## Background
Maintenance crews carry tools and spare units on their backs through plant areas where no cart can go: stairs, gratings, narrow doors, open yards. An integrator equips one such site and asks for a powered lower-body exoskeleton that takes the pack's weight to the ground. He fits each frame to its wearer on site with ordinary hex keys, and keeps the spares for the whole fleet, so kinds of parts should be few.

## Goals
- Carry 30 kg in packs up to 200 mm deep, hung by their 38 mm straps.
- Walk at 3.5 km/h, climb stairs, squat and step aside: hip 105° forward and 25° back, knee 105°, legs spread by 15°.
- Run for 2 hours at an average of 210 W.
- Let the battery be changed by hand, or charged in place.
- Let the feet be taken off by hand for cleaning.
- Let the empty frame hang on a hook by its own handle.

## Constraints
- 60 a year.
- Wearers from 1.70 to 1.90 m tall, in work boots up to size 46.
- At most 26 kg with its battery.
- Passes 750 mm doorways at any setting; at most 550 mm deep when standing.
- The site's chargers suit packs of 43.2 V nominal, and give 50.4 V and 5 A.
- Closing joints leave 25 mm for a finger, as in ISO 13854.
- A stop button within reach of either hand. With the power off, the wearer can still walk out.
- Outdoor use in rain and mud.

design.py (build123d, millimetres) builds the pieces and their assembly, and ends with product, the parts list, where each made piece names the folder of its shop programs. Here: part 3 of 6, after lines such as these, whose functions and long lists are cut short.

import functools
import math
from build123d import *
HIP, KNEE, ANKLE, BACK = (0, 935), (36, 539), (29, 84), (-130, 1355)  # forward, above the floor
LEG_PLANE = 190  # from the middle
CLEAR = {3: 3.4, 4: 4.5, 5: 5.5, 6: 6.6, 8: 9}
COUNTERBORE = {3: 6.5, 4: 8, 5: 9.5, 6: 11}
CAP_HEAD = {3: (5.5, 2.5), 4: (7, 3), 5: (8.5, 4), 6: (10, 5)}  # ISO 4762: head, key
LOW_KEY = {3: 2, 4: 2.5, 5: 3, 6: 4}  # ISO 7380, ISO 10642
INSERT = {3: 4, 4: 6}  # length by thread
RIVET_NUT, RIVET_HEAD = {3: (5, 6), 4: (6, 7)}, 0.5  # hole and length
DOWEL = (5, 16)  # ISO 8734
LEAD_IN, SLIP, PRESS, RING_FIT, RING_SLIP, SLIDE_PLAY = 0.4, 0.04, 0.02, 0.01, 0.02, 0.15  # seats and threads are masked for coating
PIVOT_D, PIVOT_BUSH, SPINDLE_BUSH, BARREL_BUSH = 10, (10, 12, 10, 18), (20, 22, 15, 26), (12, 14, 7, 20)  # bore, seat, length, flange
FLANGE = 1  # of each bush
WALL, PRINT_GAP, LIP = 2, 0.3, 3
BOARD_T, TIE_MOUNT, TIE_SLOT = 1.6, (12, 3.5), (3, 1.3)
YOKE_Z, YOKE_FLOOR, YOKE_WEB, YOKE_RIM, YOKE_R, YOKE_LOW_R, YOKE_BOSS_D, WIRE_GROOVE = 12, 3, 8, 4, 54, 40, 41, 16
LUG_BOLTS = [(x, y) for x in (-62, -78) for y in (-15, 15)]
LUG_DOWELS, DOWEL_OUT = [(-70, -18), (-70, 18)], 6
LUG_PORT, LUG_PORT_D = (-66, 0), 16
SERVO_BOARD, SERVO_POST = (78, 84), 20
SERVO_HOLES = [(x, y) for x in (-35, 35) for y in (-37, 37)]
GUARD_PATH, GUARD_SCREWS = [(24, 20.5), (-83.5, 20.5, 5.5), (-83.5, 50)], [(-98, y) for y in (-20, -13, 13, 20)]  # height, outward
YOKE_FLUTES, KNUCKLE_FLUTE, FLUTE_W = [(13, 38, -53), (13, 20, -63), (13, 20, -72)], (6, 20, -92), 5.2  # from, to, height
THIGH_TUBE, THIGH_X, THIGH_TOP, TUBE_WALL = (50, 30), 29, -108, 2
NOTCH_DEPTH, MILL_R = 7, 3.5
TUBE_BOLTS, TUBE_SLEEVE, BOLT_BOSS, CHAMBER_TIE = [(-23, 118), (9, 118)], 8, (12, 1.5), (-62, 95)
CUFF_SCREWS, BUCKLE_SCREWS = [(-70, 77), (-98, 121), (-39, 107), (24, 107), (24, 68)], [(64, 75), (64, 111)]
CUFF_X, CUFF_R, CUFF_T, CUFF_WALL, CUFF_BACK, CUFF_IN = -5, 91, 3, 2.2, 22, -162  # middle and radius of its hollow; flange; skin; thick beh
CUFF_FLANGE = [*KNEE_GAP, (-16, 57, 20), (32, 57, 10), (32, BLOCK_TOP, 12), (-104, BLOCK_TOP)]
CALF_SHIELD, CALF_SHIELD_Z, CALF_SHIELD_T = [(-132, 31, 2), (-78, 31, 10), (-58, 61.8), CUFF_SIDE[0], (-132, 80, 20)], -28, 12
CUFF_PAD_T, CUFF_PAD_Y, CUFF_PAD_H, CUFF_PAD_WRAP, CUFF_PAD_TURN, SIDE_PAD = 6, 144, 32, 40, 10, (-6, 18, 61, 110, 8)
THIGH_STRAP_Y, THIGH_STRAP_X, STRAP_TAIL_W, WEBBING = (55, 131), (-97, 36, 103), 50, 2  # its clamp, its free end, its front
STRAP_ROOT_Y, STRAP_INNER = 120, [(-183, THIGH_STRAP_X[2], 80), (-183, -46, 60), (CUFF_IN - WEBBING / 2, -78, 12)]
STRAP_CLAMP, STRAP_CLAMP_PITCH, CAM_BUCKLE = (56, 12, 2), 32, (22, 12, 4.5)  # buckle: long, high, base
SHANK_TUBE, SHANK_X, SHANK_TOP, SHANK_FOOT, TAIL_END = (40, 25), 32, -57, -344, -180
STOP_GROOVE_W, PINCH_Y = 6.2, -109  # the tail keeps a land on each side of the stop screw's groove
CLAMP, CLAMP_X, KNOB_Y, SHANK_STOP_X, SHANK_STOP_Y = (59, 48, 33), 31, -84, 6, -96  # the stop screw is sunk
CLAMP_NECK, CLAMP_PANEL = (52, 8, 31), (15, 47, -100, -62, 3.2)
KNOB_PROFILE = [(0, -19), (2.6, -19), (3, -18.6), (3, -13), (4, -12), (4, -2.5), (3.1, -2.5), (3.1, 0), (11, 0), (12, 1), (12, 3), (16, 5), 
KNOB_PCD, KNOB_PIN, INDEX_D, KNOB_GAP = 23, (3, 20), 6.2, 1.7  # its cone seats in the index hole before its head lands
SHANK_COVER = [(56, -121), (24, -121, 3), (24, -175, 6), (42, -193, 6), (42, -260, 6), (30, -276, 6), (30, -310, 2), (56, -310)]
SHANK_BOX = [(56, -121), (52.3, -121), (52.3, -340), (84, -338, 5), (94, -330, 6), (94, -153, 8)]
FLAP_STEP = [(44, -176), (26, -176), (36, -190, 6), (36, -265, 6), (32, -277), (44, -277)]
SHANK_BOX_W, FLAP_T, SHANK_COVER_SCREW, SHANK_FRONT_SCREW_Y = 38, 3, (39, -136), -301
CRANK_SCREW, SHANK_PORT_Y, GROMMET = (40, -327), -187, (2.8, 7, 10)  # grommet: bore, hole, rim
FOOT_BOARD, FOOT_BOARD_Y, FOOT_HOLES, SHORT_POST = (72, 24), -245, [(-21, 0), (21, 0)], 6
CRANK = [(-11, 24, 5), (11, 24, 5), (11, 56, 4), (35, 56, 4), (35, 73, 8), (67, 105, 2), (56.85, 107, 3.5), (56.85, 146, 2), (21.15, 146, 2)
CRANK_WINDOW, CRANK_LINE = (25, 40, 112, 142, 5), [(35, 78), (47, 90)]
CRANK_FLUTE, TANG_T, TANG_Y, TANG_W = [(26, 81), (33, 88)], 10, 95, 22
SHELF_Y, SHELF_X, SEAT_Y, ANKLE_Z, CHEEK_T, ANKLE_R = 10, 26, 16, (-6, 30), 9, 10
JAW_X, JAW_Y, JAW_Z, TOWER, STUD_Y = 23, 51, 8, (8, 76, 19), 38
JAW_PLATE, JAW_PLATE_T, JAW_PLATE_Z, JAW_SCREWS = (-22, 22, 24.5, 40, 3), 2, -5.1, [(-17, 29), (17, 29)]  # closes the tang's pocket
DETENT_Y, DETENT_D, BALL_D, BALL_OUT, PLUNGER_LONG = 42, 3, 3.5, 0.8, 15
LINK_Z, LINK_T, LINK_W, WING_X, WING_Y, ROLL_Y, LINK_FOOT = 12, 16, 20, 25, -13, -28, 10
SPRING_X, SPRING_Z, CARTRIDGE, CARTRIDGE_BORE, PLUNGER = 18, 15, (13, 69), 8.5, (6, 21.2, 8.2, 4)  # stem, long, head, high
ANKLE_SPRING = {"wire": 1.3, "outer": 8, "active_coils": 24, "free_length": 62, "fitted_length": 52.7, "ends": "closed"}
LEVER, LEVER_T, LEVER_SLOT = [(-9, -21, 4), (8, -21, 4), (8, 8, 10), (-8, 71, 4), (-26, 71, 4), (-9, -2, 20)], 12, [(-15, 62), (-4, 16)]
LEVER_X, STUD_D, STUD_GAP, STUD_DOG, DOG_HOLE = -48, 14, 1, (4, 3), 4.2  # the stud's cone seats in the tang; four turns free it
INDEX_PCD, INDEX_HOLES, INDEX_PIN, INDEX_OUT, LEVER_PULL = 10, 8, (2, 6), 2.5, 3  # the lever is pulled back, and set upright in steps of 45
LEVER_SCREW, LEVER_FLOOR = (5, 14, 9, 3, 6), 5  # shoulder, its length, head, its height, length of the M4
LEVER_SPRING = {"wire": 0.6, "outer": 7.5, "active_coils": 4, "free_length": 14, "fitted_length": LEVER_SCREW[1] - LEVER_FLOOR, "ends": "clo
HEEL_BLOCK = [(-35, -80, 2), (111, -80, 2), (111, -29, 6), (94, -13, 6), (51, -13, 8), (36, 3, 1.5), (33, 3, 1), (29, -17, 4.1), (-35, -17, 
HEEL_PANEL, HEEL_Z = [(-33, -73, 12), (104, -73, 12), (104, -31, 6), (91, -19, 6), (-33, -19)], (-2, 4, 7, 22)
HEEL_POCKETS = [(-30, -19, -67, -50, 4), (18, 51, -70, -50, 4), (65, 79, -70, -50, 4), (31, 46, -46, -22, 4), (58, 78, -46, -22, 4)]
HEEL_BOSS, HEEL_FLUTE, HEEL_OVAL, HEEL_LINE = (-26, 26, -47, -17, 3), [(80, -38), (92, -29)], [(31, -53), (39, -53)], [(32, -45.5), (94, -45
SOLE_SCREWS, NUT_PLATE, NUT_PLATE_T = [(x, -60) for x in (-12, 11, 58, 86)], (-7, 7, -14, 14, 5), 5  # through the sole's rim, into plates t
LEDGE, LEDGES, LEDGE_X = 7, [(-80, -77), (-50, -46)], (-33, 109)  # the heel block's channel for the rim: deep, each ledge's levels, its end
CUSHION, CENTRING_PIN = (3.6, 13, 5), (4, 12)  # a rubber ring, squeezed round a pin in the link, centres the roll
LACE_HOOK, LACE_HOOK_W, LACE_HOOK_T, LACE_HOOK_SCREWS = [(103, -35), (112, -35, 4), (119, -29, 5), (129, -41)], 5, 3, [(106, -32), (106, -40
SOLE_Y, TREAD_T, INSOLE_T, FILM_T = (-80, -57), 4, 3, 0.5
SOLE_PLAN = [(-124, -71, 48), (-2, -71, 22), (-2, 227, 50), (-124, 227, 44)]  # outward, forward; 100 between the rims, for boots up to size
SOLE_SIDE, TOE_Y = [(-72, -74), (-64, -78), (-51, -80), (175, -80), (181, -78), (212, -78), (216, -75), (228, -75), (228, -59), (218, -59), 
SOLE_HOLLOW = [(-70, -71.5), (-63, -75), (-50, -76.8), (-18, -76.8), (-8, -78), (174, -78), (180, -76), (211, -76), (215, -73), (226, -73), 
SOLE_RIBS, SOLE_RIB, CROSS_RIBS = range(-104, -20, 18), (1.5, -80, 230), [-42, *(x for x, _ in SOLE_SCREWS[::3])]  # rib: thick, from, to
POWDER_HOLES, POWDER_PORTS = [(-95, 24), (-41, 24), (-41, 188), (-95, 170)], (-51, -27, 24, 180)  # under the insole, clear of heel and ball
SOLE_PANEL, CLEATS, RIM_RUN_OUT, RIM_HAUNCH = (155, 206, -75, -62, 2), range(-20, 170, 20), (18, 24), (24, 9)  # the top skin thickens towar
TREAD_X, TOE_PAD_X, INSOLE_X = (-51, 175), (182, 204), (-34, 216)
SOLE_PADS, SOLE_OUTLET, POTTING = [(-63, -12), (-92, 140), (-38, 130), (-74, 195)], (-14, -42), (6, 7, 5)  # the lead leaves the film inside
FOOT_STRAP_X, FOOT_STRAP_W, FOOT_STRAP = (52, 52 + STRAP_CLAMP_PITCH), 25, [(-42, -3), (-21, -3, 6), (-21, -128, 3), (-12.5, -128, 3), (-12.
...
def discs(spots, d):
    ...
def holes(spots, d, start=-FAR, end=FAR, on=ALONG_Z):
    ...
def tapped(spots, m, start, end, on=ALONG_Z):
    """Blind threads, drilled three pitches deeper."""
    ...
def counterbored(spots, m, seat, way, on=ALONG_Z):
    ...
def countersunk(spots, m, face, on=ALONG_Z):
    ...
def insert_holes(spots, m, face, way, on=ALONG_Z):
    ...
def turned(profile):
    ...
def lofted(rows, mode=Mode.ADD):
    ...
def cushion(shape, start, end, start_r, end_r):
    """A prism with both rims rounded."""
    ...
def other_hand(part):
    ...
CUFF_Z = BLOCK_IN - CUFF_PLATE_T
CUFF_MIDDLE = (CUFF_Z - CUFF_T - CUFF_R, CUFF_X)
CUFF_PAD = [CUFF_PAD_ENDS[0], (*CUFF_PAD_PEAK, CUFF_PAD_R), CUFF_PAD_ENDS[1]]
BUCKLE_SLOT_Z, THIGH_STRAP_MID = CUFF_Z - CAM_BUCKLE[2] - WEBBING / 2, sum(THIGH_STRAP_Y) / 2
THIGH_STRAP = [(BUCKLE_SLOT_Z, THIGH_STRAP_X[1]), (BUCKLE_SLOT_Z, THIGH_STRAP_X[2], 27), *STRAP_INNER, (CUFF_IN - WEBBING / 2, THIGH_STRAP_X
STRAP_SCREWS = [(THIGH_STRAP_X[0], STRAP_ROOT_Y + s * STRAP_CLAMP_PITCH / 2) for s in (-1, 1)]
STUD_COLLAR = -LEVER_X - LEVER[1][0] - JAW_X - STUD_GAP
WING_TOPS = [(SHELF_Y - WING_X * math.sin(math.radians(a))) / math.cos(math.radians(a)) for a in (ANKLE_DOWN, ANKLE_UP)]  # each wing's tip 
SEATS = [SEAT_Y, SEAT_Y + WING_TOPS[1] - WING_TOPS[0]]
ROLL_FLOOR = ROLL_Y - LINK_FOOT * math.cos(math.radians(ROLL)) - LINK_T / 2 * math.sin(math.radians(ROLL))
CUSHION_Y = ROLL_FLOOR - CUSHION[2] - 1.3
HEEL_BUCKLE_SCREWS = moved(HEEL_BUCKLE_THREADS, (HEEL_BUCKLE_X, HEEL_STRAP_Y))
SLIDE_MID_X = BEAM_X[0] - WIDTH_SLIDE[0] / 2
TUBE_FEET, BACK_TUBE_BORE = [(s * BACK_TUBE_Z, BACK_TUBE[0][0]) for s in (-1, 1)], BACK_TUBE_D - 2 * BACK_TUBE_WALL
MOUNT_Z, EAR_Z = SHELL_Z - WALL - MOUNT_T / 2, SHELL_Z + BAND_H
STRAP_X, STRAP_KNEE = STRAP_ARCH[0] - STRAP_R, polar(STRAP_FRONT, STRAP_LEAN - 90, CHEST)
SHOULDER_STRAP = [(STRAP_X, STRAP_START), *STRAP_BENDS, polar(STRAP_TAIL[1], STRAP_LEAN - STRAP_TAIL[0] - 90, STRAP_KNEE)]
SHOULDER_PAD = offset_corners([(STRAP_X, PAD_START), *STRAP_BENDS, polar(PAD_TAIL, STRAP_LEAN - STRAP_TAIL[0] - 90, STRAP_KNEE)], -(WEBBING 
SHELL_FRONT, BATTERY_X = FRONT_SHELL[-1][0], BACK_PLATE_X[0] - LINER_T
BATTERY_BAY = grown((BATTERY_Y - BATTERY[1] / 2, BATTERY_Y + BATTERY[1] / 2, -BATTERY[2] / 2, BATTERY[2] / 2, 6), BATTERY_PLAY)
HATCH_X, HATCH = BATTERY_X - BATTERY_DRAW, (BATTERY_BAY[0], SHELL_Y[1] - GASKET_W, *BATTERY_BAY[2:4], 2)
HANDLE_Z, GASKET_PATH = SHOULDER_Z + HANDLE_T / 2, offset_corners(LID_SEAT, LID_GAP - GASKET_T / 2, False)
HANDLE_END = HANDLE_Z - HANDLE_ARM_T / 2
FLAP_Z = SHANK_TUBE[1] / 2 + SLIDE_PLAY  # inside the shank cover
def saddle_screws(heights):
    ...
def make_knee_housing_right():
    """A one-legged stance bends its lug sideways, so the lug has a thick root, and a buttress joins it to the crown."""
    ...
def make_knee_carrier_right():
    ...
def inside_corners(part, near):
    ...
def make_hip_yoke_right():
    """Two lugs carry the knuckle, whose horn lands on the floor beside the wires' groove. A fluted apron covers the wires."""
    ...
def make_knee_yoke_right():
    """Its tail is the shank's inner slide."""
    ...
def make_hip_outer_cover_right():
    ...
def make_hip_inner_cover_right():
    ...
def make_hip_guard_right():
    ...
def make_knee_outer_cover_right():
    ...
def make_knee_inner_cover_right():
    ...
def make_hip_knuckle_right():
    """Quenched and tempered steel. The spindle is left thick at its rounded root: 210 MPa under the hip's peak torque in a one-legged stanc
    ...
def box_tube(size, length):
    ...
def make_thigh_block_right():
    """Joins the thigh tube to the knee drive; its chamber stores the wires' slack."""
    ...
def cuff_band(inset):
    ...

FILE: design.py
@functools.cache
def make_cuff_shell_right():
    """The hip's rated torque is 310 N on the band, and 13 MPa in its skins; its peak is 500 N and 21 MPa."""
    with BuildPart() as room:
        add(cuff_band(CUFF_WALL))
        pocket(rect(-FAR, 0, CUFF_X - 45, FAR), 0, FAR, ALONG_Y)
        pocket(slot(*STRAP_SCREWS, 12), CUFF_IN, CUFF_IN + INSERT[4] + 4)
        holes(CUFF_SCREWS, 11 + 2 * CUFF_WALL)
    with BuildPart() as p:
        add(cuff_band(0))
        add(room.part, mode=Mode.SUBTRACT)
        pad(outline(CUFF_FLANGE), CUFF_Z - CUFF_T, CUFF_Z)
        holes(CUFF_SCREWS, CLEAR[4], CUFF_MIDDLE[0])
        holes(CUFF_SCREWS, 11, CUFF_Z - CUFF_T, CUFF_Z - 2 * CUFF_R)
        holes(TUBE_BOLTS, 11, CUFF_MIDDLE[0])
        holes([(CUFF_PAD_Y, CUFF_MIDDLE[0] + z) for z in (-16, 8, 32)], 12, CUFF_X, CUFF_X - CUFF_R - CUFF_WALL - 0.5, ALONG_X)  # let the powder out, under the pad
        insert_holes(STRAP_SCREWS, 4, CUFF_IN, 1)
    return p.part


def make_cuff_pad():
    with BuildPart() as p:
        pad(strip(CUFF_PAD, CUFF_PAD_T), -CUFF_PAD_H / 2, CUFF_PAD_H / 2, ALONG_Y)
    return p.part


def make_cuff_side_pad():
    with BuildPart() as p:
        pad(rect(*SIDE_PAD), -CUFF_PAD_T / 2, CUFF_PAD_T / 2)
    return p.part


def make_calf_shield():
    """Soft, so that it keeps calf and trousers out of the closing knee and can shear nothing itself."""
    with BuildPart() as p:
        pad(outline(CALF_SHIELD), -CALF_SHIELD_T / 2, CALF_SHIELD_T / 2)
    return p.part


@functools.cache
def make_thigh_strap_right():
    """Clamped to the cuff's end behind the thigh; its narrow tail is drawn through a cam buckle on the cuff plate."""
    half, tail, root = THIGH_STRAP_Y[1] - THIGH_STRAP_MID, STRAP_TAIL_W / 2, STRAP_ROOT_Y - THIGH_STRAP_MID
    (inner, front, r), rear = STRAP_INNER[0], THIGH_STRAP_X[0] + 12
    with BuildPart() as p:
        pad(strip(THIGH_STRAP, WEBBING), -half, root + tail, ALONG_Y)
        trim(outline([(-FAR, root - tail), (rear, root - tail), (front - r, -half), (FAR, -half), (FAR, half), (front - r, half), (rear, root + tail), (-FAR, root + tail)]))
        for s in (-1, 1):
            pocket(outline([(s * half, inner + r + 4), (s * tail, inner + r + 17), (s * tail, 0), (s * half, 0)]), 0, FAR, ALONG_X)
        holes(moved(STRAP_SCREWS, (0, -THIGH_STRAP_MID)), CLEAR[4])
    return p.part


def make_strap_clamp():
    with BuildPart() as p:
        pad(centred(*STRAP_CLAMP[:2], 3), 0, STRAP_CLAMP[2])
        holes(bolt_circle(STRAP_CLAMP_PITCH, 2), CLEAR[4])
    return p.part


# ---------------------------------------------------------------- Shank
def make_shank_tube():
    up = lambda y: (y - SHANK_FOOT, 0)
    with BuildPart() as p:
        add(box_tube(SHANK_TUBE, SHANK_TOP - SHANK_FOOT))
        holes(moved([CRANK_SCREW], (-SHANK_X, -SHANK_FOOT)), CLEAR[6])
        holes(moved([SHANK_COVER_SCREW], (-SHANK_X, -SHANK_FOOT)), CLEAR[3])
        holes([up(SHANK_STOP_Y)], CLEAR[5], -FAR, 0, ALONG_X)
        for heights, d in (([KNOB_Y], CLEAR[8]), ([SHANK_PORT_Y], GROMMET[1]), ([SHANK_FRONT_SCREW_Y], RIVET_NUT[4][0]), ([FOOT_BOARD_Y + x for x, _ in FOOT_HOLES], RIVET_NUT[3][0])):
            holes(map(up, heights), d, 0, FAR, ALONG_X)
    return p.part


def make_shank_clamp():
    (long, wide), low = (s + 2 * SLIDE_PLAY for s in SHANK_TUBE), SHANK_TOP - CLAMP[1]
    reliefs = [(s * (wide / 2 - 2.6), SHANK_X + t * (long / 2 - 2.6)) for s in (-1, 1) for t in (-1, 1)]
    with BuildPart() as p:
        pad(centred(CLAMP[2], CLAMP[0], 11, (0, CLAMP_X)), low, SHANK_TOP, ALONG_Y)
        pad(centred(CLAMP_NECK[2], CLAMP_NECK[0], 7, (0, SHANK_X)), low - CLAMP_NECK[1], low, ALONG_Y)
        for s in (-1, 1):
            pocket(rect(*CLAMP_PANEL), s * (CLAMP[2] / 2 - 1.5), s * FAR)
        holes([(PINCH_Y, 0)], 4, SHANK_X, FAR, ALONG_X)
        pocket(centred(wide, long, 2, (0, SHANK_X)) + discs(reliefs, 2 * MILL_R), -FAR, FAR, ALONG_Y)
        holes([(KNOB_Y, 0)], 8, SHANK_X, FAR, ALONG_X)
        holes([(SHANK_STOP_Y, 0)], 5, -FAR, SHANK_X, ALONG_X)
        holes([(SHANK_STOP_Y, 0)], 10, -FAR, SHANK_STOP_X, ALONG_X)
    return p.part

def make_shank_knob():
    top = KNOB_PROFILE[-1][1]
    with BuildPart() as p:
        turned(KNOB_PROFILE)
        holes(bolt_circle(KNOB_PCD, 3, 90), KNOB_PIN[0] - PRESS, top - 7, top)
    return p.part


def make_shank_cover():
    half, face, front = SHANK_TUBE[1] / 2, SHANK_X + SHANK_TUBE[0] / 2, SHANK_BOX[-1][0]
    plan = lambda inset: outline([(-SHANK_BOX_W / 2, 0), (SHANK_BOX_W / 2, 0), (SHANK_BOX_W / 2, face + 8, 20), (SHANK_BOX_W / 2 - 2, front, 6), (2 - SHANK_BOX_W / 2, front, 6), (-SHANK_BOX_W / 2, face + 8, 20)], inset)
    with BuildPart() as room:
        pad(outline(SHANK_BOX, WALL) + rect(face, face + 5, SHANK_BOX[2][1] + 3, SHANK_BOX[0][1] - 6), -FAR, FAR)
        trim(plan(WALL), ALONG_Y)
        holes([(SHANK_FRONT_SCREW_Y, 0)], 12, on=ALONG_X)
    with BuildPart() as p:
        pad(outline(SHANK_BOX), -FAR, FAR)
        trim(plan(0), ALONG_Y)
        add(cushion(outline(SHANK_COVER), -half - FLAP_T, half + FLAP_T, 1.5, 1.5))
        pad(outline(FLAP_STEP), -half - FLAP_T / 2, half + FLAP_T / 2)
        pad(disc(9, SHANK_COVER_SCREW), -FLAP_Z - INSERT[3], FLAP_Z + INSERT[3])
        pocket(rect(-FAR, face + PRINT_GAP, -FAR, 0), -FLAP_Z, FLAP_Z)
        add(room.part, mode=Mode.SUBTRACT)
        holes([(SHANK_FRONT_SCREW_Y, 0)], 13, face, face + RIVET_HEAD, ALONG_X)
        counterbored([(SHANK_FRONT_SCREW_Y, 0)], 4, face + 5, 1, ALONG_X)
        holes([SHANK_COVER_SCREW], 4)  # for two inserts, whose screws' tips stand in the tube's wall
        pocket(rect(-half - 4, -half + 3, face - 1, face + 8, 2), SHANK_FOOT, SHANK_FOOT + 12, ALONG_Y)  # ways out for the sole's lead
        pocket(rect(half - 3, half + 4, face - 1, face + 8, 2), SHANK_FOOT, SHANK_FOOT + 12, ALONG_Y)
    return p.part


# ---------------------------------------------------------------- Ankle and foot
def make_shank_crank():
    half = SHANK_TUBE[1] / 2 - TUBE_WALL - SLIDE_PLAY
    with BuildPart() as p:
        pad(outline(CRANK), -half, half)
        for s in (-1, 1):
            pocket(rect(-FAR, FAR, -FAR, TANG_Y), s * TANG_T / 2, s * FAR)
            pocket(slot(*CRANK_FLUTE, 7), s * (TANG_T / 2 - 1.5), s * FAR)
            pocket(slot(*CRANK_LINE, 3.2), s * (TANG_T / 2 - 0.5), s * FAR)
        pocket(rect(*CRANK_WINDOW), -FAR, FAR)
        holes([(STUD_Y, 0)], DOG_HOLE, -FAR, STUD_DOG[1] + 2 - TANG_W / 2, ALONG_X)
        holes([(0, DETENT_Y)], DETENT_D)
        holes(moved([CRANK_SCREW], (KNEE[0] - ANKLE[0], KNEE[1] - ANKLE[1])), 6)
    return p.part


@functools.cache
def make_ankle_block_right():
    (inner, outer), (rear, front), (half, high, tower_z) = ANKLE_Z, SEATS, TOWER
    cheek = [(-SHELF_X, SHELF_Y), (-ANKLE_R, SHELF_Y, 4.5), (-ANKLE_R, -ANKLE_R, ANKLE_R), (ANKLE_R, -ANKLE_R, ANKLE_R), (ANKLE_R, SHELF_Y, 4.5), (SHELF_X, SHELF_Y), (SHELF_X, front)]
    tower = lambda top: outline([*cheek, (half, front, MILL_R), (half, top, 3), (-half, top, 3), (-half, rear, MILL_R), (-SHELF_X, rear)])
    with BuildPart() as p:
        pad(outline([*cheek, (JAW_X, front + 8, 8), (JAW_X, JAW_Y, 3), (-JAW_X, JAW_Y, 3), (-JAW_X, front + 8, 8), (-SHELF_X, rear)]), inner, JAW_Z)
        pad(tower(high), TANG_T / 2, tower_z)
        fillet(inside_corners(p, [(-half, JAW_Y), (half, JAW_Y)]), 4.5)
        pad(tower(front + 7), tower_z, outer)
        pad(disc(2 * half - 2, (0, DETENT_Y)), tower_z, tower_z + 2)
        pocket(rect(-TANG_W / 2 - 0.03, TANG_W / 2 + 0.03, CRANK[0][1], FAR, 4.5), -FAR, TANG_T / 2)
        pocket(rect(-FAR, FAR, -FAR, SHELF_Y), inner + CHEEK_T, outer - CHEEK_T)
        holes([(0, 0)], PIVOT_BUSH[1])
        holes([(0, DETENT_Y)], 6)
        for x, seat in zip((-SPRING_X, SPRING_X), SEATS):
            holes([(SPRING_Z, x)], 10, SHELF_Y, seat, ALONG_Y)
        holes([(STUD_Y, 0)], 6, -FAR, 0, ALONG_X)
        pocket(rect(-FAR, FAR, JAW_PLATE[2] - 1, FAR), inner, JAW_PLATE_Z)
        tapped(JAW_SCREWS, 3, JAW_PLATE_Z, JAW_PLATE_Z + 7)
    return p.part


def make_jaw_plate():
    with BuildPart() as p:
        pad(rect(*JAW_PLATE), -JAW_PLATE_T / 2, JAW_PLATE_T / 2)
        holes(JAW_SCREWS, CLEAR[3])
    return p.part


def make_ankle_link():
    half, (rear, front), eye = LINK_W / 2, WING_TOPS, ANKLE_R - 1
    with BuildPart() as p:
        pad(outline([(-half, ROLL_Y - LINK_FOOT, 3), (half, ROLL_Y - LINK_FOOT, 3), (half, WING_Y, MILL_R), (WING_X, WING_Y, 3), (WING_X, front), (0, front), (0, rear), (-WING_X, rear), (-WING_X, WING_Y, 3), (-half, WING_Y, MILL_R)])
            + disc(2 * eye), -LINK_T / 2, LINK_T / 2)
        fillet(inside_corners(p, [(eye, front), (-eye, rear)]), MILL_R)
        holes([(0, 0)], PIVOT_D - PRESS)
        holes([(ROLL_Y, 0)], PIVOT_D - PRESS, on=ALONG_X)
        holes([(0, 0)], CENTRING_PIN[0] - PRESS, -FAR, ROLL_Y, ALONG_Y)
    return p.part


def make_spring_housing():
    """Its short nose carries the spring's force only: the ankle's stops are on the block."""
    (d, high), bore, guide, nose = CARTRIDGE, CARTRIDGE_BORE / 2, PLUNGER[0] / 2, SHELF_Y - SEAT_Y
    with BuildPart() as p:
        turned([(guide, nose), (5, nose, 0.6), (5, -1.5), (4.3, -1.5), (4.3, 0), (d / 2, 0, 0.5), (d / 2, high, 0.8), (5, high), (5, high - 14), (bore, high - 14), (bore, 2), (guide, 2)])
    return p.part


def make_plunger():
    stem, long, head, high = PLUNGER
    with BuildPart() as p:
        turned([(0, 0), (stem / 2 - 0.03, 0, 0.8), (stem / 2 - 0.03, long), (head / 2, long), (head / 2, long + high, 0.3), (0, long + high)])
    return p.part


def coil(spring):
    return make_ring(spring["outer"] - 2 * spring["wire"], spring["outer"], spring["fitted_length"])


def make_ankle_spring():
    return coil(ANKLE_SPRING)


def make_lever_spring():
    return coil(LEVER_SPRING)


def make_clamp_stud():
    """Screws through the rear jaw, and presses the tang against the front one. Z = 0 is the underside of its collar."""
    dog, seat = STUD_DOG[0] / 2, TANG_W / 2 - JAW_X - STUD_GAP
    cone = lambda r: (r, seat + r - DOG_HOLE / 2)
    with BuildPart() as p:
        turned([(0, seat - STUD_DOG[1]), (dog, seat - STUD_DOG[1], LEAD_IN), cone(dog), cone(3), (3, 0), (STUD_D / 2, 0, LEAD_IN), (STUD_D / 2, STUD_COLLAR, 0.3), (0, STUD_COLLAR)])
        tapped([(0, 0)], 4, STUD_COLLAR, STUD_COLLAR - LEVER_SCREW[4] - 2)
        holes(bolt_circle(INDEX_PCD, INDEX_HOLES), INDEX_PIN[0] + 0.1, STUD_COLLAR - INDEX_OUT - 1, STUD_COLLAR)
    return p.part


def make_clamp_lever():
    face = LEVER[1][0]
    with BuildPart() as p:
        pad(outline(LEVER) - slot(*LEVER_SLOT, 4), -LEVER_T / 2, LEVER_T / 2)
        holes([(0, 0)], LEVER_SCREW[0] + 0.1, on=ALONG_X)
        holes([(0, 0)], LEVER_SPRING["outer"] + 0.3, -FAR, face - LEVER_FLOOR, ALONG_X)
        holes([(0, 0)], LEVER_SCREW[2] + 0.3, -FAR, face - LEVER_SCREW[1] + LEVER_PULL, ALONG_X)
        holes(bolt_circle(INDEX_PCD, 2), INDEX_PIN[0] - PRESS, face, face + INDEX_OUT - INDEX_PIN[1], ALONG_X)
    return p.part


@functools.cache
def make_heel_block_right():
    inner, plate, panel, boss = HEEL_Z
    gap = LINK_W / 2 + FLANGE
    with BuildPart() as p:
        pad(outline(HEEL_BLOCK), inner, plate)
        pad(outline(HEEL_PANEL), plate, panel)
        pad(rect(*HEEL_BOSS), plate, boss)
        pocket(rect(-gap, gap, ROLL_FLOOR, FAR, 2.6), -FAR, FAR)
        holes([(LINK_Z, 0)], CUSHION[1], ROLL_FLOOR, CUSHION_Y, ALONG_Y)
        for sizes in HEEL_POCKETS:
            pocket(rect(*sizes), inner, plate)
        for levels in LEDGES:
            pad(rect(*LEDGE_X, *levels), inner - LEDGE, inner)
        pocket(slot(*HEEL_LINE, FLUTE_W), panel - 0.5, FAR)
        pocket(slot(*HEEL_FLUTE, 7) + slot(*HEEL_OVAL, 7), panel - 1.5, FAR)
        holes([(ROLL_Y, LINK_Z)], PIVOT_BUSH[1], -FAR, gap + 11, ALONG_X)
        counterbored(SOLE_SCREWS, 5, panel - 5, 1)
        tapped([(x, FOOT_STRAP_SCREWS[0]) for x in FOOT_STRAP_X], 4, inner, inner + 5.2)
        tapped(HEEL_CLIP_SCREWS, 3, inner, inner + 6)
        holes(LACE_HOOK_SCREWS, 3)
    return p.part


def make_lace_hook():
    with BuildPart() as p:
        pad(strip(LACE_HOOK, LACE_HOOK_W) + slot(*LACE_HOOK_SCREWS, 10), -LACE_HOOK_T / 2, LACE_HOOK_T / 2)
        holes(LACE_HOOK_SCREWS, CLEAR[3])
    return p.part


def sole_film_shape(more=0):
    heel = SOLE_PADS[0]
    return slot(SOLE_OUTLET, heel, 5 + more) + centred(POTTING[0] + more, POTTING[1] + more, at=SOLE_OUTLET) + [slot(heel, at, 8 + more) for at in SOLE_PADS[1:]] + discs(SOLE_PADS, 26 + more)


@functools.cache
def make_foot_plate_right():
    """A closed box, ribbed from end to end: 12 MPa in skins and ribs at a heel strike of 900 N. Its outer rim is a push fit between the heel block's ledges, which take the load."""
    (low, top), inner, outer, (rib, *span), ((_, sill), (roof, _)) = SOLE_Y, SOLE_PLAN[0][0], SOLE_PLAN[1][0], SOLE_RIB, LEDGES
    wall, middle, nut_plates = outer - LEDGE, (low + top) / 2, lambda more: [Pos(*at) * rect(*grown(NUT_PLATE, more)) for at in SOLE_SCREWS]
    rear, front = HEEL_BLOCK[0][0], HEEL_BLOCK[1][0]
    with BuildPart() as ribs:
        pad(Sketch() + [rect(z - rib / 2, z + rib / 2, *span) for z in SOLE_RIBS] + [rect(inner, outer, x - rib / 2, x + rib / 2) for x in CROSS_RIBS], low, top, ALONG_Y)
        holes([(x, middle) for x in POWDER_PORTS], 8)
        holes([(middle, z + SOLE_RIBS.step / 2) for z in SOLE_RIBS[:3]], 8, on=ALONG_X)
    with BuildPart() as room:
        pad(outline(SOLE_PLAN, 2.5) - outline([(outer, LEDGE_X[0] - 15), (outer, LEDGE_X[1] + 45), (wall - 3, LEDGE_X[1] + 5), (wall - 3, LEDGE_X[0] - 15)]), low, top, ALONG_Y)
        trim(outline(SOLE_HOLLOW))
        add(ribs.part, mode=Mode.SUBTRACT)
        pocket(outline([(top, wall), (top - RIM_HAUNCH[1], wall), (top - RIM_HAUNCH[1], wall - NUT_PLATE_T), (top - WALL, wall - RIM_HAUNCH[0])]), rear - 10, front + 10, ALONG_X)
        for shape in nut_plates(4):
            pocket(shape, wall, wall - NUT_PLATE_T - WALL)
    with BuildPart() as panel:
        pad(rect(*SOLE_PANEL), outer - 20, 0)
        pocket(outline(SOLE_PLAN, 0.6), low, top, ALONG_Y)
    with BuildPart() as p:
        pad(outline(SOLE_PLAN), low, top, ALONG_Y)
        trim(outline(SOLE_SIDE))
        pad(outline([(rear - RIM_RUN_OUT[0], top - 2), (front + RIM_RUN_OUT[1], top - 2), (front, roof, 10), (rear, roof, 10)]), wall, outer)
        trim(outline(SOLE_PLAN), ALONG_Y)
        pocket(rect(LEDGE_X[0] - 0.5, LEDGE_X[1] + 0.5, -FAR, sill), wall - PRINT_GAP, outer)
        for y, way in ((roof, -1), (sill, 1)):  # lead-in
            pocket(outline([(y, outer), (y, outer - 1), (y + way * 0.6, outer)]), LEDGE_X[0] - 0.5, LEDGE_X[1] + 0.5, ALONG_X)
        pad(rect(FOOT_STRAP_X[0] - 12, FOOT_STRAP_X[1] + 12, top - 3, top + 15, 3) + rect(*HEEL_POST), inner, inner + RIM - WALL)
        add([room.part, panel.part], mode=Mode.SUBTRACT)
        holes(POWDER_HOLES, 12, top - 6, top, ALONG_Y)
        pocket(sole_film_shape(1), top - FILM_T, roof, ALONG_Y)
        for shape in nut_plates(PRINT_GAP):
            pocket(shape, wall, wall - NUT_PLATE_T - PRINT_GAP)
        holes(SOLE_SCREWS, CLEAR[5], outer, wall)
        insert_holes([(x, FOOT_STRAP_SCREWS[1]) for x in FOOT_STRAP_X], 4, inner, 1)
        holes(HEEL_BUCKLE_SCREWS, CLEAR[4])
        holes(HEEL_BUCKLE_SCREWS, COUNTERBORE[4] + PRINT_GAP, inner + 6, FAR)
    return p.part


def make_nut_plate():
    with BuildPart() as p:
        pad(rect(*NUT_PLATE), -NUT_PLATE_T / 2, NUT_PLATE_T / 2)
        holes([(0, 0)], 5)
    return p.part


def sole_layer(shape, t):
    with BuildPart() as p:
        pad(shape, -t / 2, t / 2, ALONG_Y)
    return p.part


def make_tread():
    return sole_layer((outline(SOLE_PLAN) & rect(-FAR, FAR, *TREAD_X)) + rect(-20, HEEL_Z[1], HEEL_BLOCK[0][0], HEEL_BLOCK[1][0], 4) - [slot((-104, x), (-24, x), 13) for x in CLEATS], TREAD_T)


def make_toe_pad():
    return sole_layer(rect(SOLE_PLAN[0][0] + 10, SOLE_PLAN[1][0] - 12, *TOE_PAD_X, 6), INSOLE_T)


def make_insole():
    return sole_layer(rect(SOLE_PLAN[0][0] + RIM + 1, SOLE_PLAN[1][0] - RIM - 1, *INSOLE_X, 28), INSOLE_T)


def make_ankle_cushion():
    return make_ring(*CUSHION)


def make_foot_strap():
    with BuildPart() as p:
        pad(strip(FOOT_STRAP, WEBBING), -FOOT_STRAP_W / 2, FOOT_STRAP_W / 2, ALONG_X)
        holes([(0, FOOT_STRAP_SCREWS[0])], CLEAR[4], -20, FAR)
    return p.part


def make_foot_tongue():
    with BuildPart() as p:
        pad(strip(FOOT_TONGUE, WEBBING), -FOOT_STRAP_W / 2, FOOT_STRAP_W / 2, ALONG_X)
        holes([(0, FOOT_STRAP_SCREWS[1])], CLEAR[4])
    return p.part


def make_heel_strap():
    """Holds the boot forward, against the two straps over its instep."""
    with BuildPart() as p:
        pad(strip(HEEL_STRAP, WEBBING), -FOOT_STRAP_W / 2, FOOT_STRAP_W / 2, ALONG_Y)
        holes(moved(HEEL_CLIP_SCREWS, (0, -HEEL_STRAP_Y)), CLEAR[3], -20, FAR)
    return p.part


@functools.cache
def make_heel_clip_right():
    """Clamps the heel strap's end, and leads the sole's wires over it."""
    (x, y, z), face, (root, top) = HEEL_EYE, HEEL_Z[0] - WEBBING, HEEL_CLIP_SCREWS[1]
    with BuildPart() as p:
        pad(centred(STRAP_CLAMP[1], FOOT_STRAP_W, 3, (root, HEEL_STRAP_Y)), face - HEEL_CLIP_T, face)
        pad(slot((root - 6, top + 5), (x + 15, y - 1), 6) + slot((x + 15, y - 1), (x + 2, y - 1), 6), z - 3, face - 1)
        pocket(rect(-FAR, FAR, top + 8, FAR), z + 3, 0)
        pad(disc(7, (z, x)), y - 6, y + 6, ALONG_Y)
        holes([(z, x)], 2.6, on=ALONG_Y)
        holes(HEEL_CLIP_SCREWS, CLEAR[3])
    return p.part


# ---------------------------------------------------------------- Waist
def make_waist_beam():
    """Tubes, saddles and boards are all behind it, so that the wearer meets only the pad."""
    (rear, front), (low, high) = BEAM_X, BEAM_Y
    end = [(high, WAIST_COVER_Z + 3, 10), (BEAM_END, BEAM_Z, 5), (-BEAM_END, BEAM_Z, 5), (low, WAIST_COVER_Z, 10)]
    with BuildPart() as p:
        pad(outline(end + [(y, -z, r) for y, z, r in end[::-1]]), rear, front, ALONG_X)
        holes([(t * WIDTH_BOLT_Y, s * z) for z in WIDTH_BOLTS for s in (-1, 1) for t in (-1, 1)], 6, on=ALONG_X)
        for web, pockets in BEAM_POCKETS.items():
            for sizes in pockets:
                pocket(rect(*sizes), rear + web, front, ALONG_X)
        holes(saddle_screws(WAIST_SADDLES), 5, on=ALONG_X)
        holes([*WAIST_COVER_SCREWS, (LEAD_POST_SCREW, LEAD_POST_Z)], 4, on=ALONG_X)
        holes([(LEAD_POST_PEG, LEAD_POST_Z)], CLEAR[4], on=ALONG_X)
        holes([BRAKE_SCREW], 3, on=ALONG_X)
        holes([(y + middle, z) for spots, middle in ((POWER_HOLES, POWER_BOARD_Y), (MAIN_HOLES, MAIN_BOARD_Y)) for z, y in spots], 3, on=ALONG_X)
    return p.part


def make_lead_post():
    """The battery lead is tied to its bar, which takes the shaking off the solder joints. X = 0 is the beam's face."""
    with BuildPart() as p:
        pad(outline(LEAD_POST), -LEAD_POST_W / 2, LEAD_POST_W / 2)
        pad(disc(LEAD_BAR_D, LEAD_BAR), 0, -LEAD_POST_W / 2 - LEAD_BAR_L)
        pad(disc(CLEAR[4] - PRINT_GAP, (LEAD_POST_PEG, 0)), 0, 4, ALONG_X)
        holes([(LEAD_POST_SCREW, 0)], CLEAR[4], on=ALONG_X)
    return p.part


def tube_seal_outline(inset=0):
    return rect(12 - WAIST_COVER_Z + inset, WAIST_COVER_Z - 12 - inset, BEAM_X[0] - 5 + inset, BEAM_X[1]) + discs(TUBE_FEET, TUBE_SEAL[1] - 2 * inset)


def make_tube_seal():
    """Grips both back tubes, and laps from the beam's top edge over the waist cover's slots and seam."""
    with BuildPart() as p:
        pad(tube_seal_outline() - discs(TUBE_FEET, TUBE_SEAL[0]), 0, TUBE_SEAL[2], ALONG_Y)
    return p.part


def make_width_slide():
    thick, high = WIDTH_SLIDE
    with BuildPart() as p:
        pad(centred(thick, high - 0.1), WIDTH_END - LEG_PLANE, ARM_FLOOR)
        pocket(rect(WIDTH_WEB - thick / 2, FAR, -WIRE_GROOVE / 2, WIRE_GROOVE / 2), -FAR, FAR)
        pocket(slot((0, -FAR), (0, WIDTH_END + 20 - LEG_PLANE), WIRE_GROOVE), -FAR, FAR, ALONG_X)
        holes([(t * WIDTH_BOLT_Y, z - LEG_PLANE) for z in WIDTH_HOLES for t in (-1, 1)], CLEAR[6], on=ALONG_X)
        tapped([(0, t * WIDTH_BOLT_Y) for t in (-1, 1)], 6, ARM_FLOOR, ARM_FLOOR - 15)
    return p.part


def make_hip_arm():
    half = WIDTH_SLIDE[1] / 2
    with BuildPart() as p:
        pad(rect(*ARM), *ARM_Z)
        pocket(rect(ARM[0] + 3, 0, -half, half, 7) + [rect(*bay) for bay in ARM_BAYS], -FAR, ARM_FLOOR)
        pocket(rect(*ARM_WINDOW), -FAR, FAR)
        holes(LUG_BOLTS, CLEAR[6])
        holes(LUG_DOWELS, DOWEL[0] + SLIP / 2)
        holes([LUG_PORT], BACK_TUBE_BORE)  # for an edge bush
        holes(GUARD_SCREWS, CLEAR[3])
        countersunk([(SLIDE_MID_X, t * WIDTH_BOLT_Y) for t in (-1, 1)], 6, ARM_Z[1])
        tapped(HIP_PLATE_SCREWS, 4, ARM_Z[0], ARM_Z[0] + 9)
        holes(ANCHOR_SCREWS, 4, on=ALONG_Y)
    return p.part


def make_hip_plate():
    """Keeps the wearer's hip off the yoke, and anchors the belt."""
    with BuildPart() as p:
        pad((disc(2 * HIP_PLATE_R - 4, (3, 0)) & rect(HIP_PLATE[-3][0], FAR, 0, FAR)) + outline(HIP_PLATE) - [outline(w) for w in HIP_PLATE_WINDOWS], -HIP_PLATE_T / 2, HIP_PLATE_T / 2)
        holes(HIP_PLATE_SCREWS, CLEAR[4])
        holes(moved(BELT_SCREWS, (BELT_PLATE_X, BELT_Y)), 3)
    return p.part


def make_hip_pad():
    with BuildPart() as p:
        pad(rect(*HIP_PAD), -HIP_PAD_T / 2, HIP_PAD_T / 2)
    return p.part


def make_waist_belt():
    with BuildPart() as p:
        pad(strip(WAIST_BELT, WAIST_BELT_T), -WAIST_BELT_W / 2, WAIST_BELT_W / 2)
        holes([(y, BELT_PLATE_X + x) for x, y in BELT_SCREWS], CLEAR[3], on=ALONG_Y)
    return p.part


def make_belt_plate():
    with BuildPart() as p:
        pad(centred(*BELT_PLATE[:2], 4), 0, BELT_PLATE[2])
        holes(BELT_SCREWS, CLEAR[3])
    return p.part


def make_cord_anchor():
    with BuildPart() as p:
        pad(outline(ANCHOR), -ANCHOR_T / 2, ANCHOR_T / 2)
        holes(ANCHOR_EYES, 6.5)
        holes(ANCHOR_SCREWS, CLEAR[4], on=ALONG_Y)
    return p.part


def make_lumbar_pad():
    with BuildPart() as p:
        pad(centred(*LUMBAR_PAD[:2], 14), 0, LUMBAR_PAD[2], ALONG_X)
    return p.part


def make_waist_cover():
    (low, high), face = BEAM_Y, BEAM_X[0]
    rows = lambda w: [(face + w, low + w, high - w, WAIST_COVER_Z - w, 10 - w), (face - 30, low + w, high - w, WAIST_COVER_Z - w, 10 - w), (WAIST_COVER_X + w, low + 4 + w, high - 4 - w, 104 - w, 12 - w)]
    with BuildPart() as room:
        lofted(rows(WALL))
        holes(WAIST_COVER_SCREWS, 12, on=ALONG_X)
    with BuildPart() as p:
        lofted(rows(0))
        add(room.part, mode=Mode.SUBTRACT)
        pocket(rect(face - WIDTH_SLIDE[0] - 0.5, 0, -WIDTH_SLIDE[1] / 2 - 0.5, WIDTH_SLIDE[1] / 2 + 0.5), -FAR, FAR)
        pad(tube_seal_outline(1.5) - tube_seal_outline(3) - rect(-FAR, FAR, face, 0), high, high + SEAL_BEAD, ALONG_Y)  # presses into the tube seal
        for z, x in TUBE_FEET:
            pocket(slot((z, x), (z, 0), BACK_TUBE_D + 1), high - 2 * WALL, FAR, ALONG_Y)
        holes(WAIST_DRAINS, 3, low, low + 2 * WALL, ALONG_Y)
        counterbored(WAIST_COVER_SCREWS, 4, face - 4, -1, ALONG_X)
        pad(disc(BUTTON_GUARD[1], POWER_BUTTON) - disc(BUTTON_GUARD[0], POWER_BUTTON), WAIST_COVER_X, WAIST_COVER_X - BUTTON_GUARD[2], ALONG_X)  # keeps a load off the button
        holes([POWER_BUTTON], PANEL_HOLE + PRINT_GAP, on=ALONG_X)
    return p.part


def make_back_tube():
    path = Wire(rounded_edges(BACK_TUBE, False))
    with BuildPart() as p:
        sweep(ALONG_Y.offset(BACK_TUBE[0][1]) * Pos(0, BACK_TUBE[0][0]) * (disc(BACK_TUBE_D) - disc(BACK_TUBE_BORE)), path)
    return p.part


def make_tube_saddle():
    """X = 0 is the plate that it draws the tube against."""
    (wide, high, thick), r = SADDLE, BACK_TUBE_D / 2
    with BuildPart() as p:
        pad(outline([(-wide / 2, SADDLE_GAP), (wide / 2, SADDLE_GAP), (wide / 2, high, 8), (-wide / 2, high, 8)]) - slot((0, -r), (0, r - 0.05), BACK_TUBE_D + 0.1), -thick / 2, thick / 2, ALONG_Y)
        counterbored([(0, s * SADDLE_PITCH / 2) for s in (-1, 1)], 5, SADDLE_SEAT, 1, ALONG_X)
    return p.part


# ---------------------------------------------------------------- Back unit
def make_back_plate():
    with BuildPart() as p:
        pad(rect(*BACK_PLATE) - outline(BACK_OPENING) - [rect(*w) for w in BACK_WINDOWS] - centred(DOCK_SHELL[0] + 1, DOCK_SHELL[1] + 1, 3, DOCK), *BACK_PLATE_X, ALONG_X)
        holes(saddle_screws(BACK_SADDLES), 5, on=ALONG_X)
        holes(FRONT_SCREWS, 4, on=ALONG_X)
        holes(moved(DOCK_SCREWS, DOCK), 3, on=ALONG_X)
        holes(SHELL_SCREWS + [(y, s * HANDLE_Z) for y in HANDLE_SCREWS for s in (-1, 1)], CLEAR[4], on=ALONG_X)
        holes([(y, s * (MOUNT_Z - 1)) for y in MOUNT_SCREWS for s in (-1, 1)], CLEAR[5], on=ALONG_X)
    return p.part


def make_battery_liner():
    """Insulates the pack from the back plate and its screws."""
    with BuildPart() as p:
        pad(rect(*BACK_PLATE[:2], *BATTERY_BAY[2:]) - centred(DOCK_FLANGE[0] + 2, DOCK_FLANGE[1] + 2, 2, DOCK), BATTERY_X, BACK_PLATE_X[0], ALONG_X)
    return p.part


def make_mount_block():
    with BuildPart() as p:
        pad(rect(*MOUNT_BLOCK), -MOUNT_T / 2, MOUNT_T / 2)
        pocket(rect(-FAR, FAR, EAR_TENON[2] - SLIP / 2, EAR_TENON[3] + SLIP / 2), MOUNT_T / 2 - TENON_DEPTH, FAR)
        holes(EAR_SCREWS, 5)
        tapped([(y, -1) for y in MOUNT_SCREWS], 5, MOUNT_BLOCK[1], MOUNT_BLOCK[1] - 10, ALONG_X)
    return p.part


def before_seat(gap):
    """All that lies ahead of the lid's seat, or of a face that stands a gap behind it."""
    (x, *_), bend, top = offset_corners(LID_SEAT, gap, False)
    beyond = Vector(*top[:2]) * 2 - Vector(*bend[:2])
    return outline([(x, -FAR), bend, (beyond.X, beyond.Y), (FAR, beyond.Y), (FAR, -FAR)])

def lid_screws(y):
    return [(y, z) for z in LID_SCREW_Z]


def make_rear_shell():
    """Ribs guide the pack onto its dock."""
    (low, high), (plate, face), (floor, roof, _, side, _) = SHELL_Y, BACK_PLATE_X, BATTERY_BAY
    rails = Sketch() + [centred(FAR, WALL, at=(0, z)) for z in LID_SCREW_Z] + [centred(WALL, FAR, at=(y, 0)) for y in RAIL_Y]
    with BuildPart() as room:
        pad(rect(low + WALL, high - WALL, WALL - SHELL_Z, SHELL_Z - WALL, 8), SHELL_X, 0, ALONG_X)
        trim(before_seat(-WALL))
        holes(SHELL_SCREWS, 10, -FAR, plate, ALONG_X)
        pocket(rails - rect(floor + BATTERY_PLAY, roof, -side, side), -FAR, BATTERY_X - 1, ALONG_X)
    with BuildPart() as p:
        pad(rect(low, high, -SHELL_Z, SHELL_Z, 10), SHELL_X, face, ALONG_X)
        trim(before_seat(0))
        add(cushion(outline(SHELL_BAND), -EAR_Z, EAR_Z, 1.5, 1.5))
        for s in (-1, 1):
            pad(rect(*BAND_PANEL) - disc(4, BAND_DIMPLE), s * SHELL_Z, s * (EAR_Z + 1))
            pocket(slot(*SHELL_CREASE, 1.2), s * (SHELL_Z - 0.6), s * SHELL_Z)
            pocket(centred(HANDLE_LEG[1] - HANDLE_LEG[0] + PRINT_GAP, HANDLE_T + PRINT_GAP, at=(sum(HANDLE_LEG) / 2, s * HANDLE_Z)), -FAR, plate, ALONG_X)
            pocket(outline(HANDLE_CHEEK, -PRINT_GAP / 2), s * (SHOULDER_Z - PRINT_GAP / 2), s * (SHOULDER_Z + HANDLE_T + PRINT_GAP / 2))
        add(room.part, mode=Mode.SUBTRACT)
        pocket(rect(*HATCH), -FAR, HATCH_X, ALONG_X)
        for y, x, _ in LID_BOSSES:
            pad(discs(lid_screws(y), 10), x, x + INSERT[4] + 4, ALONG_X)
            insert_holes(lid_screws(y), 4, x, 1, ALONG_X)
        trim(before_seat(0) + rect(-FAR, 0, HATCH[1] - 4, HATCH[1] + 1))
        insert_holes(SHELL_SCREWS, 4, plate, -1, ALONG_X)
        pocket(rect(*grown(EAR_TENON, PRINT_GAP)), -FAR, FAR)
    return p.part


def make_back_skirt():
    """Bonded under the rear shell, as the two are too large for the printer in one"""
    with BuildPart() as room:
        pad(outline(SKIRT_ROOM), -FAR, FAR)
        trim(outline(SKIRT_PLAN, WALL), ALONG_X)
    with BuildPart() as crease:
        pad(slot(*SHELL_CREASE, 1.2), -FAR, FAR)
        pocket(outline(SKIRT_PLAN, 0.6), -FAR, FAR, ALONG_X)
    with BuildPart() as p:
        pad(outline(SKIRT), -FAR, FAR)
        trim(outline(SKIRT_PLAN), ALONG_X)
        add(room.part, mode=Mode.SUBTRACT)
        pocket(rect(*SHELL_Y, -SHELL_Z, SHELL_Z, 10) + rect(SHELL_Y[0] + 4, 0, -FAR, FAR), -FAR, FAR, ALONG_X)
        for y, z in lid_screws(LID_BOSSES[0][0]):
            pocket(slot((y, z), (0, z), 10 + PRINT_GAP), -FAR, SHELL_X + INSERT[4] + 4 + PRINT_GAP, ALONG_X)
        add(crease.part, mode=Mode.SUBTRACT)
    return p.part


def make_battery_lid():
    """Its flange squeezes the gasket all round the hatch, until its four feet land on the shell's bosses."""
    scallops = lambda more: [rect(*sorted((y - math.copysign(6.5 + more, y), math.copysign(FAR, y))), z - 18 - more, z + 18 + more, 8) for y, _, _ in LID_BOSSES for z in LID_SCREW_Z]
    brow = [(-FAR, LID_BROW[0][1]), *LID_BROW, (-FAR, LID_BROW[-1][1])]
    with BuildPart() as room:
        lofted(LID_ROOM)
        pocket(before_seat(LID_GAP + WALL) + rect(LID_BROW[-1][0] - 1, 0, LID_BROW[1][1], FAR), -FAR, FAR)
        pad(rect(*HATCH), SHELL_X - LID_GAP - 2 * WALL, 0, ALONG_X)
        for shape in scallops(WALL):
            pocket(shape, -FAR, LID_SCREW_X + 4, ALONG_X)
    with BuildPart() as p:
        lofted(BATTERY_LID)
        pocket(before_seat(LID_GAP) + rect(LID_BROW[-1][0] - 4, 0, LID_BROW[0][1], FAR) - outline(brow), -FAR, FAR)
        add(room.part, mode=Mode.SUBTRACT)
        for y in BATTERY_PAD_Y:
            pad(centred(*BATTERY_PAD[:2], 3, (y, 0)), LID_ROOM[-1][0], BATTERY_PAD_X, ALONG_X)
        for shape in scallops(0):
            pocket(shape, -FAR, LID_SCREW_X, ALONG_X)
        for y, x, _ in LID_BOSSES:
            pad(discs(lid_screws(y), 7.5), LID_SCREW_X, x, ALONG_X)
            holes(lid_screws(y), CLEAR[4], on=ALONG_X)
    return p.part


def make_lid_gasket():
    with BuildPart() as p:
        pad(strip(GASKET_PATH, GASKET_T), HATCH[2] - GASKET_W, HATCH[3] + GASKET_W)
        (x, low, _), bend, (*top, _) = GASKET_PATH
        inside = Vector(*top) - (Vector(*top) - Vector(*bend[:2])).normalized() * (GASKET_W - 1)
        pocket(strip([(x, low + GASKET_W), bend, (inside.X, inside.Y)], 2 * GASKET_T), *HATCH[2:4])
    return p.part


def make_battery_pad():
    with BuildPart() as p:
        pad(centred(*BATTERY_PAD[:2], 3), 0, BATTERY_PAD[2], ALONG_X)
    return p.part


def make_front_shell():
    bolts, land = [(y, s * STRAP_Z) for y in STRAP_BOLTS for s in (-1, 1)], STRAP_X - WEBBING / 2
    with BuildPart() as room:
        lofted(FRONT_ROOM)
        holes(FRONT_SCREWS, 12, on=ALONG_X)
    with BuildPart() as band:
        lofted([(x, low, high, half + 1, r) for x, low, high, half, r in FRONT_SHELL])
        trim(rect(*FRONT_BAND) - slot(*BAND_GROOVE, 2.5))
    with BuildPart() as p:
        lofted(FRONT_SHELL)
        add(band.part)
        add(room.part, mode=Mode.SUBTRACT)
        lap = grown(FRONT_SHELL[0][1:3] + (-SHELL_Z, SHELL_Z, FRONT_SHELL[0][4]), -WALL - PRINT_GAP / 2)
        pad(rect(*lap) - rect(*grown(lap, -1.5)) - rect(-FAR, BACK_PLATE[1], -FAR, FAR), BACK_PLATE_X[0], BACK_PLATE_X[1] + 1, ALONG_X)  # under the rear shell's top: leads rain past the pack
        pad(disc(SMALL_HOLE + 10, CHARGE_SOCKET), CHARGE_Z, CHARGE_Z + 8)
        holes([CHARGE_SOCKET], SMALL_HOLE + 6, CHARGE_Z + WALL, 0)
        holes([CHARGE_SOCKET], SMALL_HOLE + PRINT_GAP, -FAR, 0)
        for s in (-1, 1):
            pad(centred(STRAP_PLATE[0], STRAP_W, 5, (0, s * STRAP_Z)), SHELL_FRONT - 1, land, ALONG_X)
            pocket(slot((s * BACK_TUBE_Z, -BACK_TUBE_D), (s * BACK_TUBE_Z, BACK_PLATE_X[1] + BACK_TUBE_D / 2), BACK_TUBE_D + 1), -FAR, BACK_PLATE[0], ALONG_Y)
        counterbored(FRONT_SCREWS, 4, BACK_PLATE_X[1] + FRONT_SEAT, 1, ALONG_X)
        insert_holes(bolts, 4, land, -1, ALONG_X)
        holes([CONTROL_PORT], GROMMET[1], SHELL_FRONT - 2 * WALL, FAR, ALONG_X)
    return p.part


def make_handle_cheek():
    """Screwed to the back plate: a snatch of 2 g, even straight to the rear, is 1040 N on an M4."""
    with BuildPart() as p:
        pad(outline(HANDLE_CHEEK) + disc(HANDLE_D + 2, HANDLE_BAR) - rect(*HANDLE_WINDOW), -HANDLE_T / 2, HANDLE_T / 2)
        fillet(inside_corners(p, [polar(HANDLE_D / 2 + 1, a, HANDLE_BAR) for a in (195, 295)]), MILL_R)
        for s in (-1, 1):
            pocket(rect(-FAR, FAR, SHELL_Y[1], FAR), s * HANDLE_ARM_T / 2, s * FAR)
            pocket(slot(*HANDLE_FLUTE, 6.2), s * 1.5, s * FAR)
        tapped([(y, 0) for y in HANDLE_SCREWS], 4, BACK_PLATE_X[0], BACK_PLATE_X[0] - 11.5, ALONG_X)
        holes([HANDLE_BAR], CLEAR[4])
    return p.part


def make_handle_bar():
    with BuildPart() as p:
        pad(disc(HANDLE_D), -HANDLE_END, HANDLE_END)
        for s in (-1, 1):
            tapped([(0, 0)], 4, s * HANDLE_END, s * (HANDLE_END - 9))
    return p.part


def make_ear_plate():
    """Its tenon reaches through the nylon shell, so that the screws clamp on metal."""
    with BuildPart() as p:
        pad(outline(EAR), EAR_Z, EAR_Z + EAR_T)
        pad(rect(*EAR_TENON), MOUNT_Z + MOUNT_T / 2 - TENON_DEPTH, EAR_Z)
        holes(EAR_SCREWS, CLEAR[5])
        holes(LOAD_SCREWS, 5)
    return p.part


def make_load_bracket():
    with BuildPart() as p:
        pad(strip(LOAD_PATH, LOAD_T), -FAR, FAR, ALONG_Y)
        trim(outline(LOAD_BRACKET))
        holes(LOAD_SCREWS, CLEAR[5])
        for z in (-70, 0, 70):  # for the load's 38 mm straps
            for y in (-30, 0):
                pocket(slot((y, z - 18), (y, z + 18), 6), -FAR, 0, ALONG_X)
    return p.part


def make_back_pad():
    with BuildPart() as p:
        pad(rect(*BACK_PAD), SHELL_FRONT, SHELL_FRONT + 6, ALONG_X)
    return p.part


def make_shoulder_strap():
    with BuildPart() as p:
        pad(strip(SHOULDER_STRAP, WEBBING), -STRAP_W / 2, STRAP_W / 2)
        holes([(y, 0) for y in STRAP_BOLTS], CLEAR[4], 0, 2 * STRAP_X, ALONG_X)
    return p.part


def make_shoulder_pad():
    with BuildPart() as p:
        pad(strip(SHOULDER_PAD, PAD_T), -STRAP_W / 2 - 4, STRAP_W / 2 + 4)
    return p.part


def make_strap_plate():
    with BuildPart() as p:
        pad(rect(STRAP_BOLTS[0] - 10, STRAP_BOLTS[1] + 10, -STRAP_PLATE[1] / 2, STRAP_PLATE[1] / 2, 5), 0, STRAP_PLATE[2], ALONG_X)
        holes([(y, 0) for y in STRAP_BOLTS], CLEAR[4], on=ALONG_X)
    return p.part


def make_sternum_strap():
    with BuildPart() as p:
        pad(strip(STERNUM_STRAP, WEBBING), -STERNUM_W / 2, STERNUM_W / 2)
    return p.part


def make_control_pod():
    """Sewn over the sternum strap's end, where either hand strikes it. X = 0 is the shoulder strap's face."""
    (high, long, wide), (flange, t) = POD, POD_FLANGE
    with BuildPart() as p:
        pad(centred(long, wide, 5), 0, high, ALONG_X)
        fillet(p.edges().group_by(Axis.X)[-1], 1.5)
        pad(centred(flange, wide, 5), 0, t, ALONG_X)
        pocket(centred(long - 2 * WALL, wide - 2 * WALL, 3), 0, high - WALL, ALONG_X)
        pocket(centred(STERNUM_W + 2 * PRINT_GAP, FAR), 0, WEBBING + PRINT_GAP, ALONG_X)
        pocket(slot((POD_OUTLET[2], 0), (POD_OUTLET[2], POD_OUTLET[0]), 4), 0, FAR, ALONG_Y)
        holes([(s * (flange / 2 - 3), z) for s in (-1, 1) for z in (-20, -14, -8, 2, 8, 14, 20)], 2, on=ALONG_X)  # for the stitches
        for z, d in zip(POD_SWITCHES, (PANEL_HOLE, SMALL_HOLE)):
            holes([(0, z)], d + PRINT_GAP, on=ALONG_X)
    return p.part


# ---------------------------------------------------------------- Left-hand pieces
def make_knee_housing_left():
    return other_hand(make_knee_housing_right())


def make_knee_carrier_left():
    return other_hand(make_knee_carrier_right())


def make_hip_yoke_left():
    return other_hand(make_hip_yoke_right())


def make_knee_yoke_left():
    return other_hand(make_knee_yoke_right())


def make_hip_outer_cover_left():
    return other_hand(make_hip_outer_cover_right())


def make_hip_inner_cover_left():
    return other_hand(make_hip_inner_cover_right())


def make_knee_outer_cover_left():
    return other_hand(make_knee_outer_cover_right())


def make_knee_inner_cover_left():
    return other_hand(make_knee_inner_cover_right())


def make_thigh_strap_left():
    return other_hand(make_thigh_strap_right())


def make_hip_guard_left():
    return other_hand(make_hip_guard_right())


def make_hip_knuckle_left():
    return other_hand(make_hip_knuckle_right())


def make_thigh_block_left():
    return other_hand(make_thigh_block_right())


def make_cuff_shell_left():
    return other_hand(make_cuff_shell_right())


def make_ankle_block_left():
    return other_hand(make_ankle_block_right())


def make_heel_block_left():
    return other_hand(make_heel_block_right())


def make_foot_plate_left():
    return other_hand(make_foot_plate_right())


def make_heel_clip_left():
    return other_hand(make_heel_clip_right())


# ---------------------------------------------------------------- Boards
def bare_board(size, spots):
    with BuildPart() as p:
        pad(centred(*size), 0, BOARD_T)
        holes(spots, 3.2)
    return p.part


def make_servo_board():
    return bare_board(SERVO_BOARD, SERVO_HOLES)


def make_power_board():
    with BuildPart() as p:
        add(bare_board(POWER_BOARD, POWER_HOLES))
        holes(BATTERY_PADS, BATTERY_PAD_D)
    return p.part


def make_main_board():
    return bare_board(MAIN_BOARD, MAIN_HOLES)


def make_foot_board():
    return bare_board(FOOT_BOARD, FOOT_HOLES)


# ---------------------------------------------------------------- Bought parts
def make_ring(bore, outside, high):
    with BuildPart() as p:
        pad(disc(outside) - disc(bore), 0, high)
    return p.part


def make_inner_ring(bore, outside, high):
    split = bore / 2 + (outside - bore) * 0.16
    with BuildPart() as p:
        turned([(bore / 2, 0, 0.3), (split, 0), (split, high), (bore / 2, high, 0.3)])
    return p.part


def make_outer_ring(bore, outside, high):
    split, land = bore / 2 + (outside - bore) * 0.16 + 0.1, outside / 2 - (outside - bore) * 0.16
    with BuildPart() as p:
        turned([(split, 0.2), (land, 0.2), (land, 0), (outside / 2, 0, 0.3), (outside / 2, high, 0.3), (land, high), (land, high - 0.2), (split, high - 0.2)])
    return p.part


def make_bush(bore, seat, long, flange):
    """Z = 0 is the underside of the flange."""
    with BuildPart() as p:
        turned([(bore / 2, FLANGE - long), (seat / 2 + PRESS, FLANGE - long, 0.3), (seat / 2 + PRESS, 0), (flange / 2, 0), (flange / 2, FLANGE - 0.04), (bore / 2, FLANGE - 0.04, 0.5)])
    return p.part


def screw(m, long, head, key, top):
    with BuildPart() as p:
        turned([(0, -long), (m / 2, -long, 0.12 * m), *head, (0, top)])
        pocket(hexagon(key), top - 0.45 * m, top)
    return p.part


def make_cap_screw(m, long):
    return screw(m, long, [(m / 2, 0), (CAP_HEAD[m][0] / 2, 0), (CAP_HEAD[m][0] / 2, m, 0.1 * m)], CAP_HEAD[m][1], m)


def make_button_screw(m, long):
    return screw(m, long, [(m / 2, 0), (0.95 * m, 0), (0.95 * m, 0.08 * m), (0.86 * m, 0.22 * m), (0.42 * m, 0.55 * m)], LOW_KEY[m], 0.55 * m)


def make_countersunk_screw(m, long):
    return screw(m, long, [(m / 2, -0.62 * m), (1.12 * m, 0)], LOW_KEY[m], 0)


def make_set_screw(m, long):
    return screw(m, long, [(m / 2, 0)], m / 2, 0)
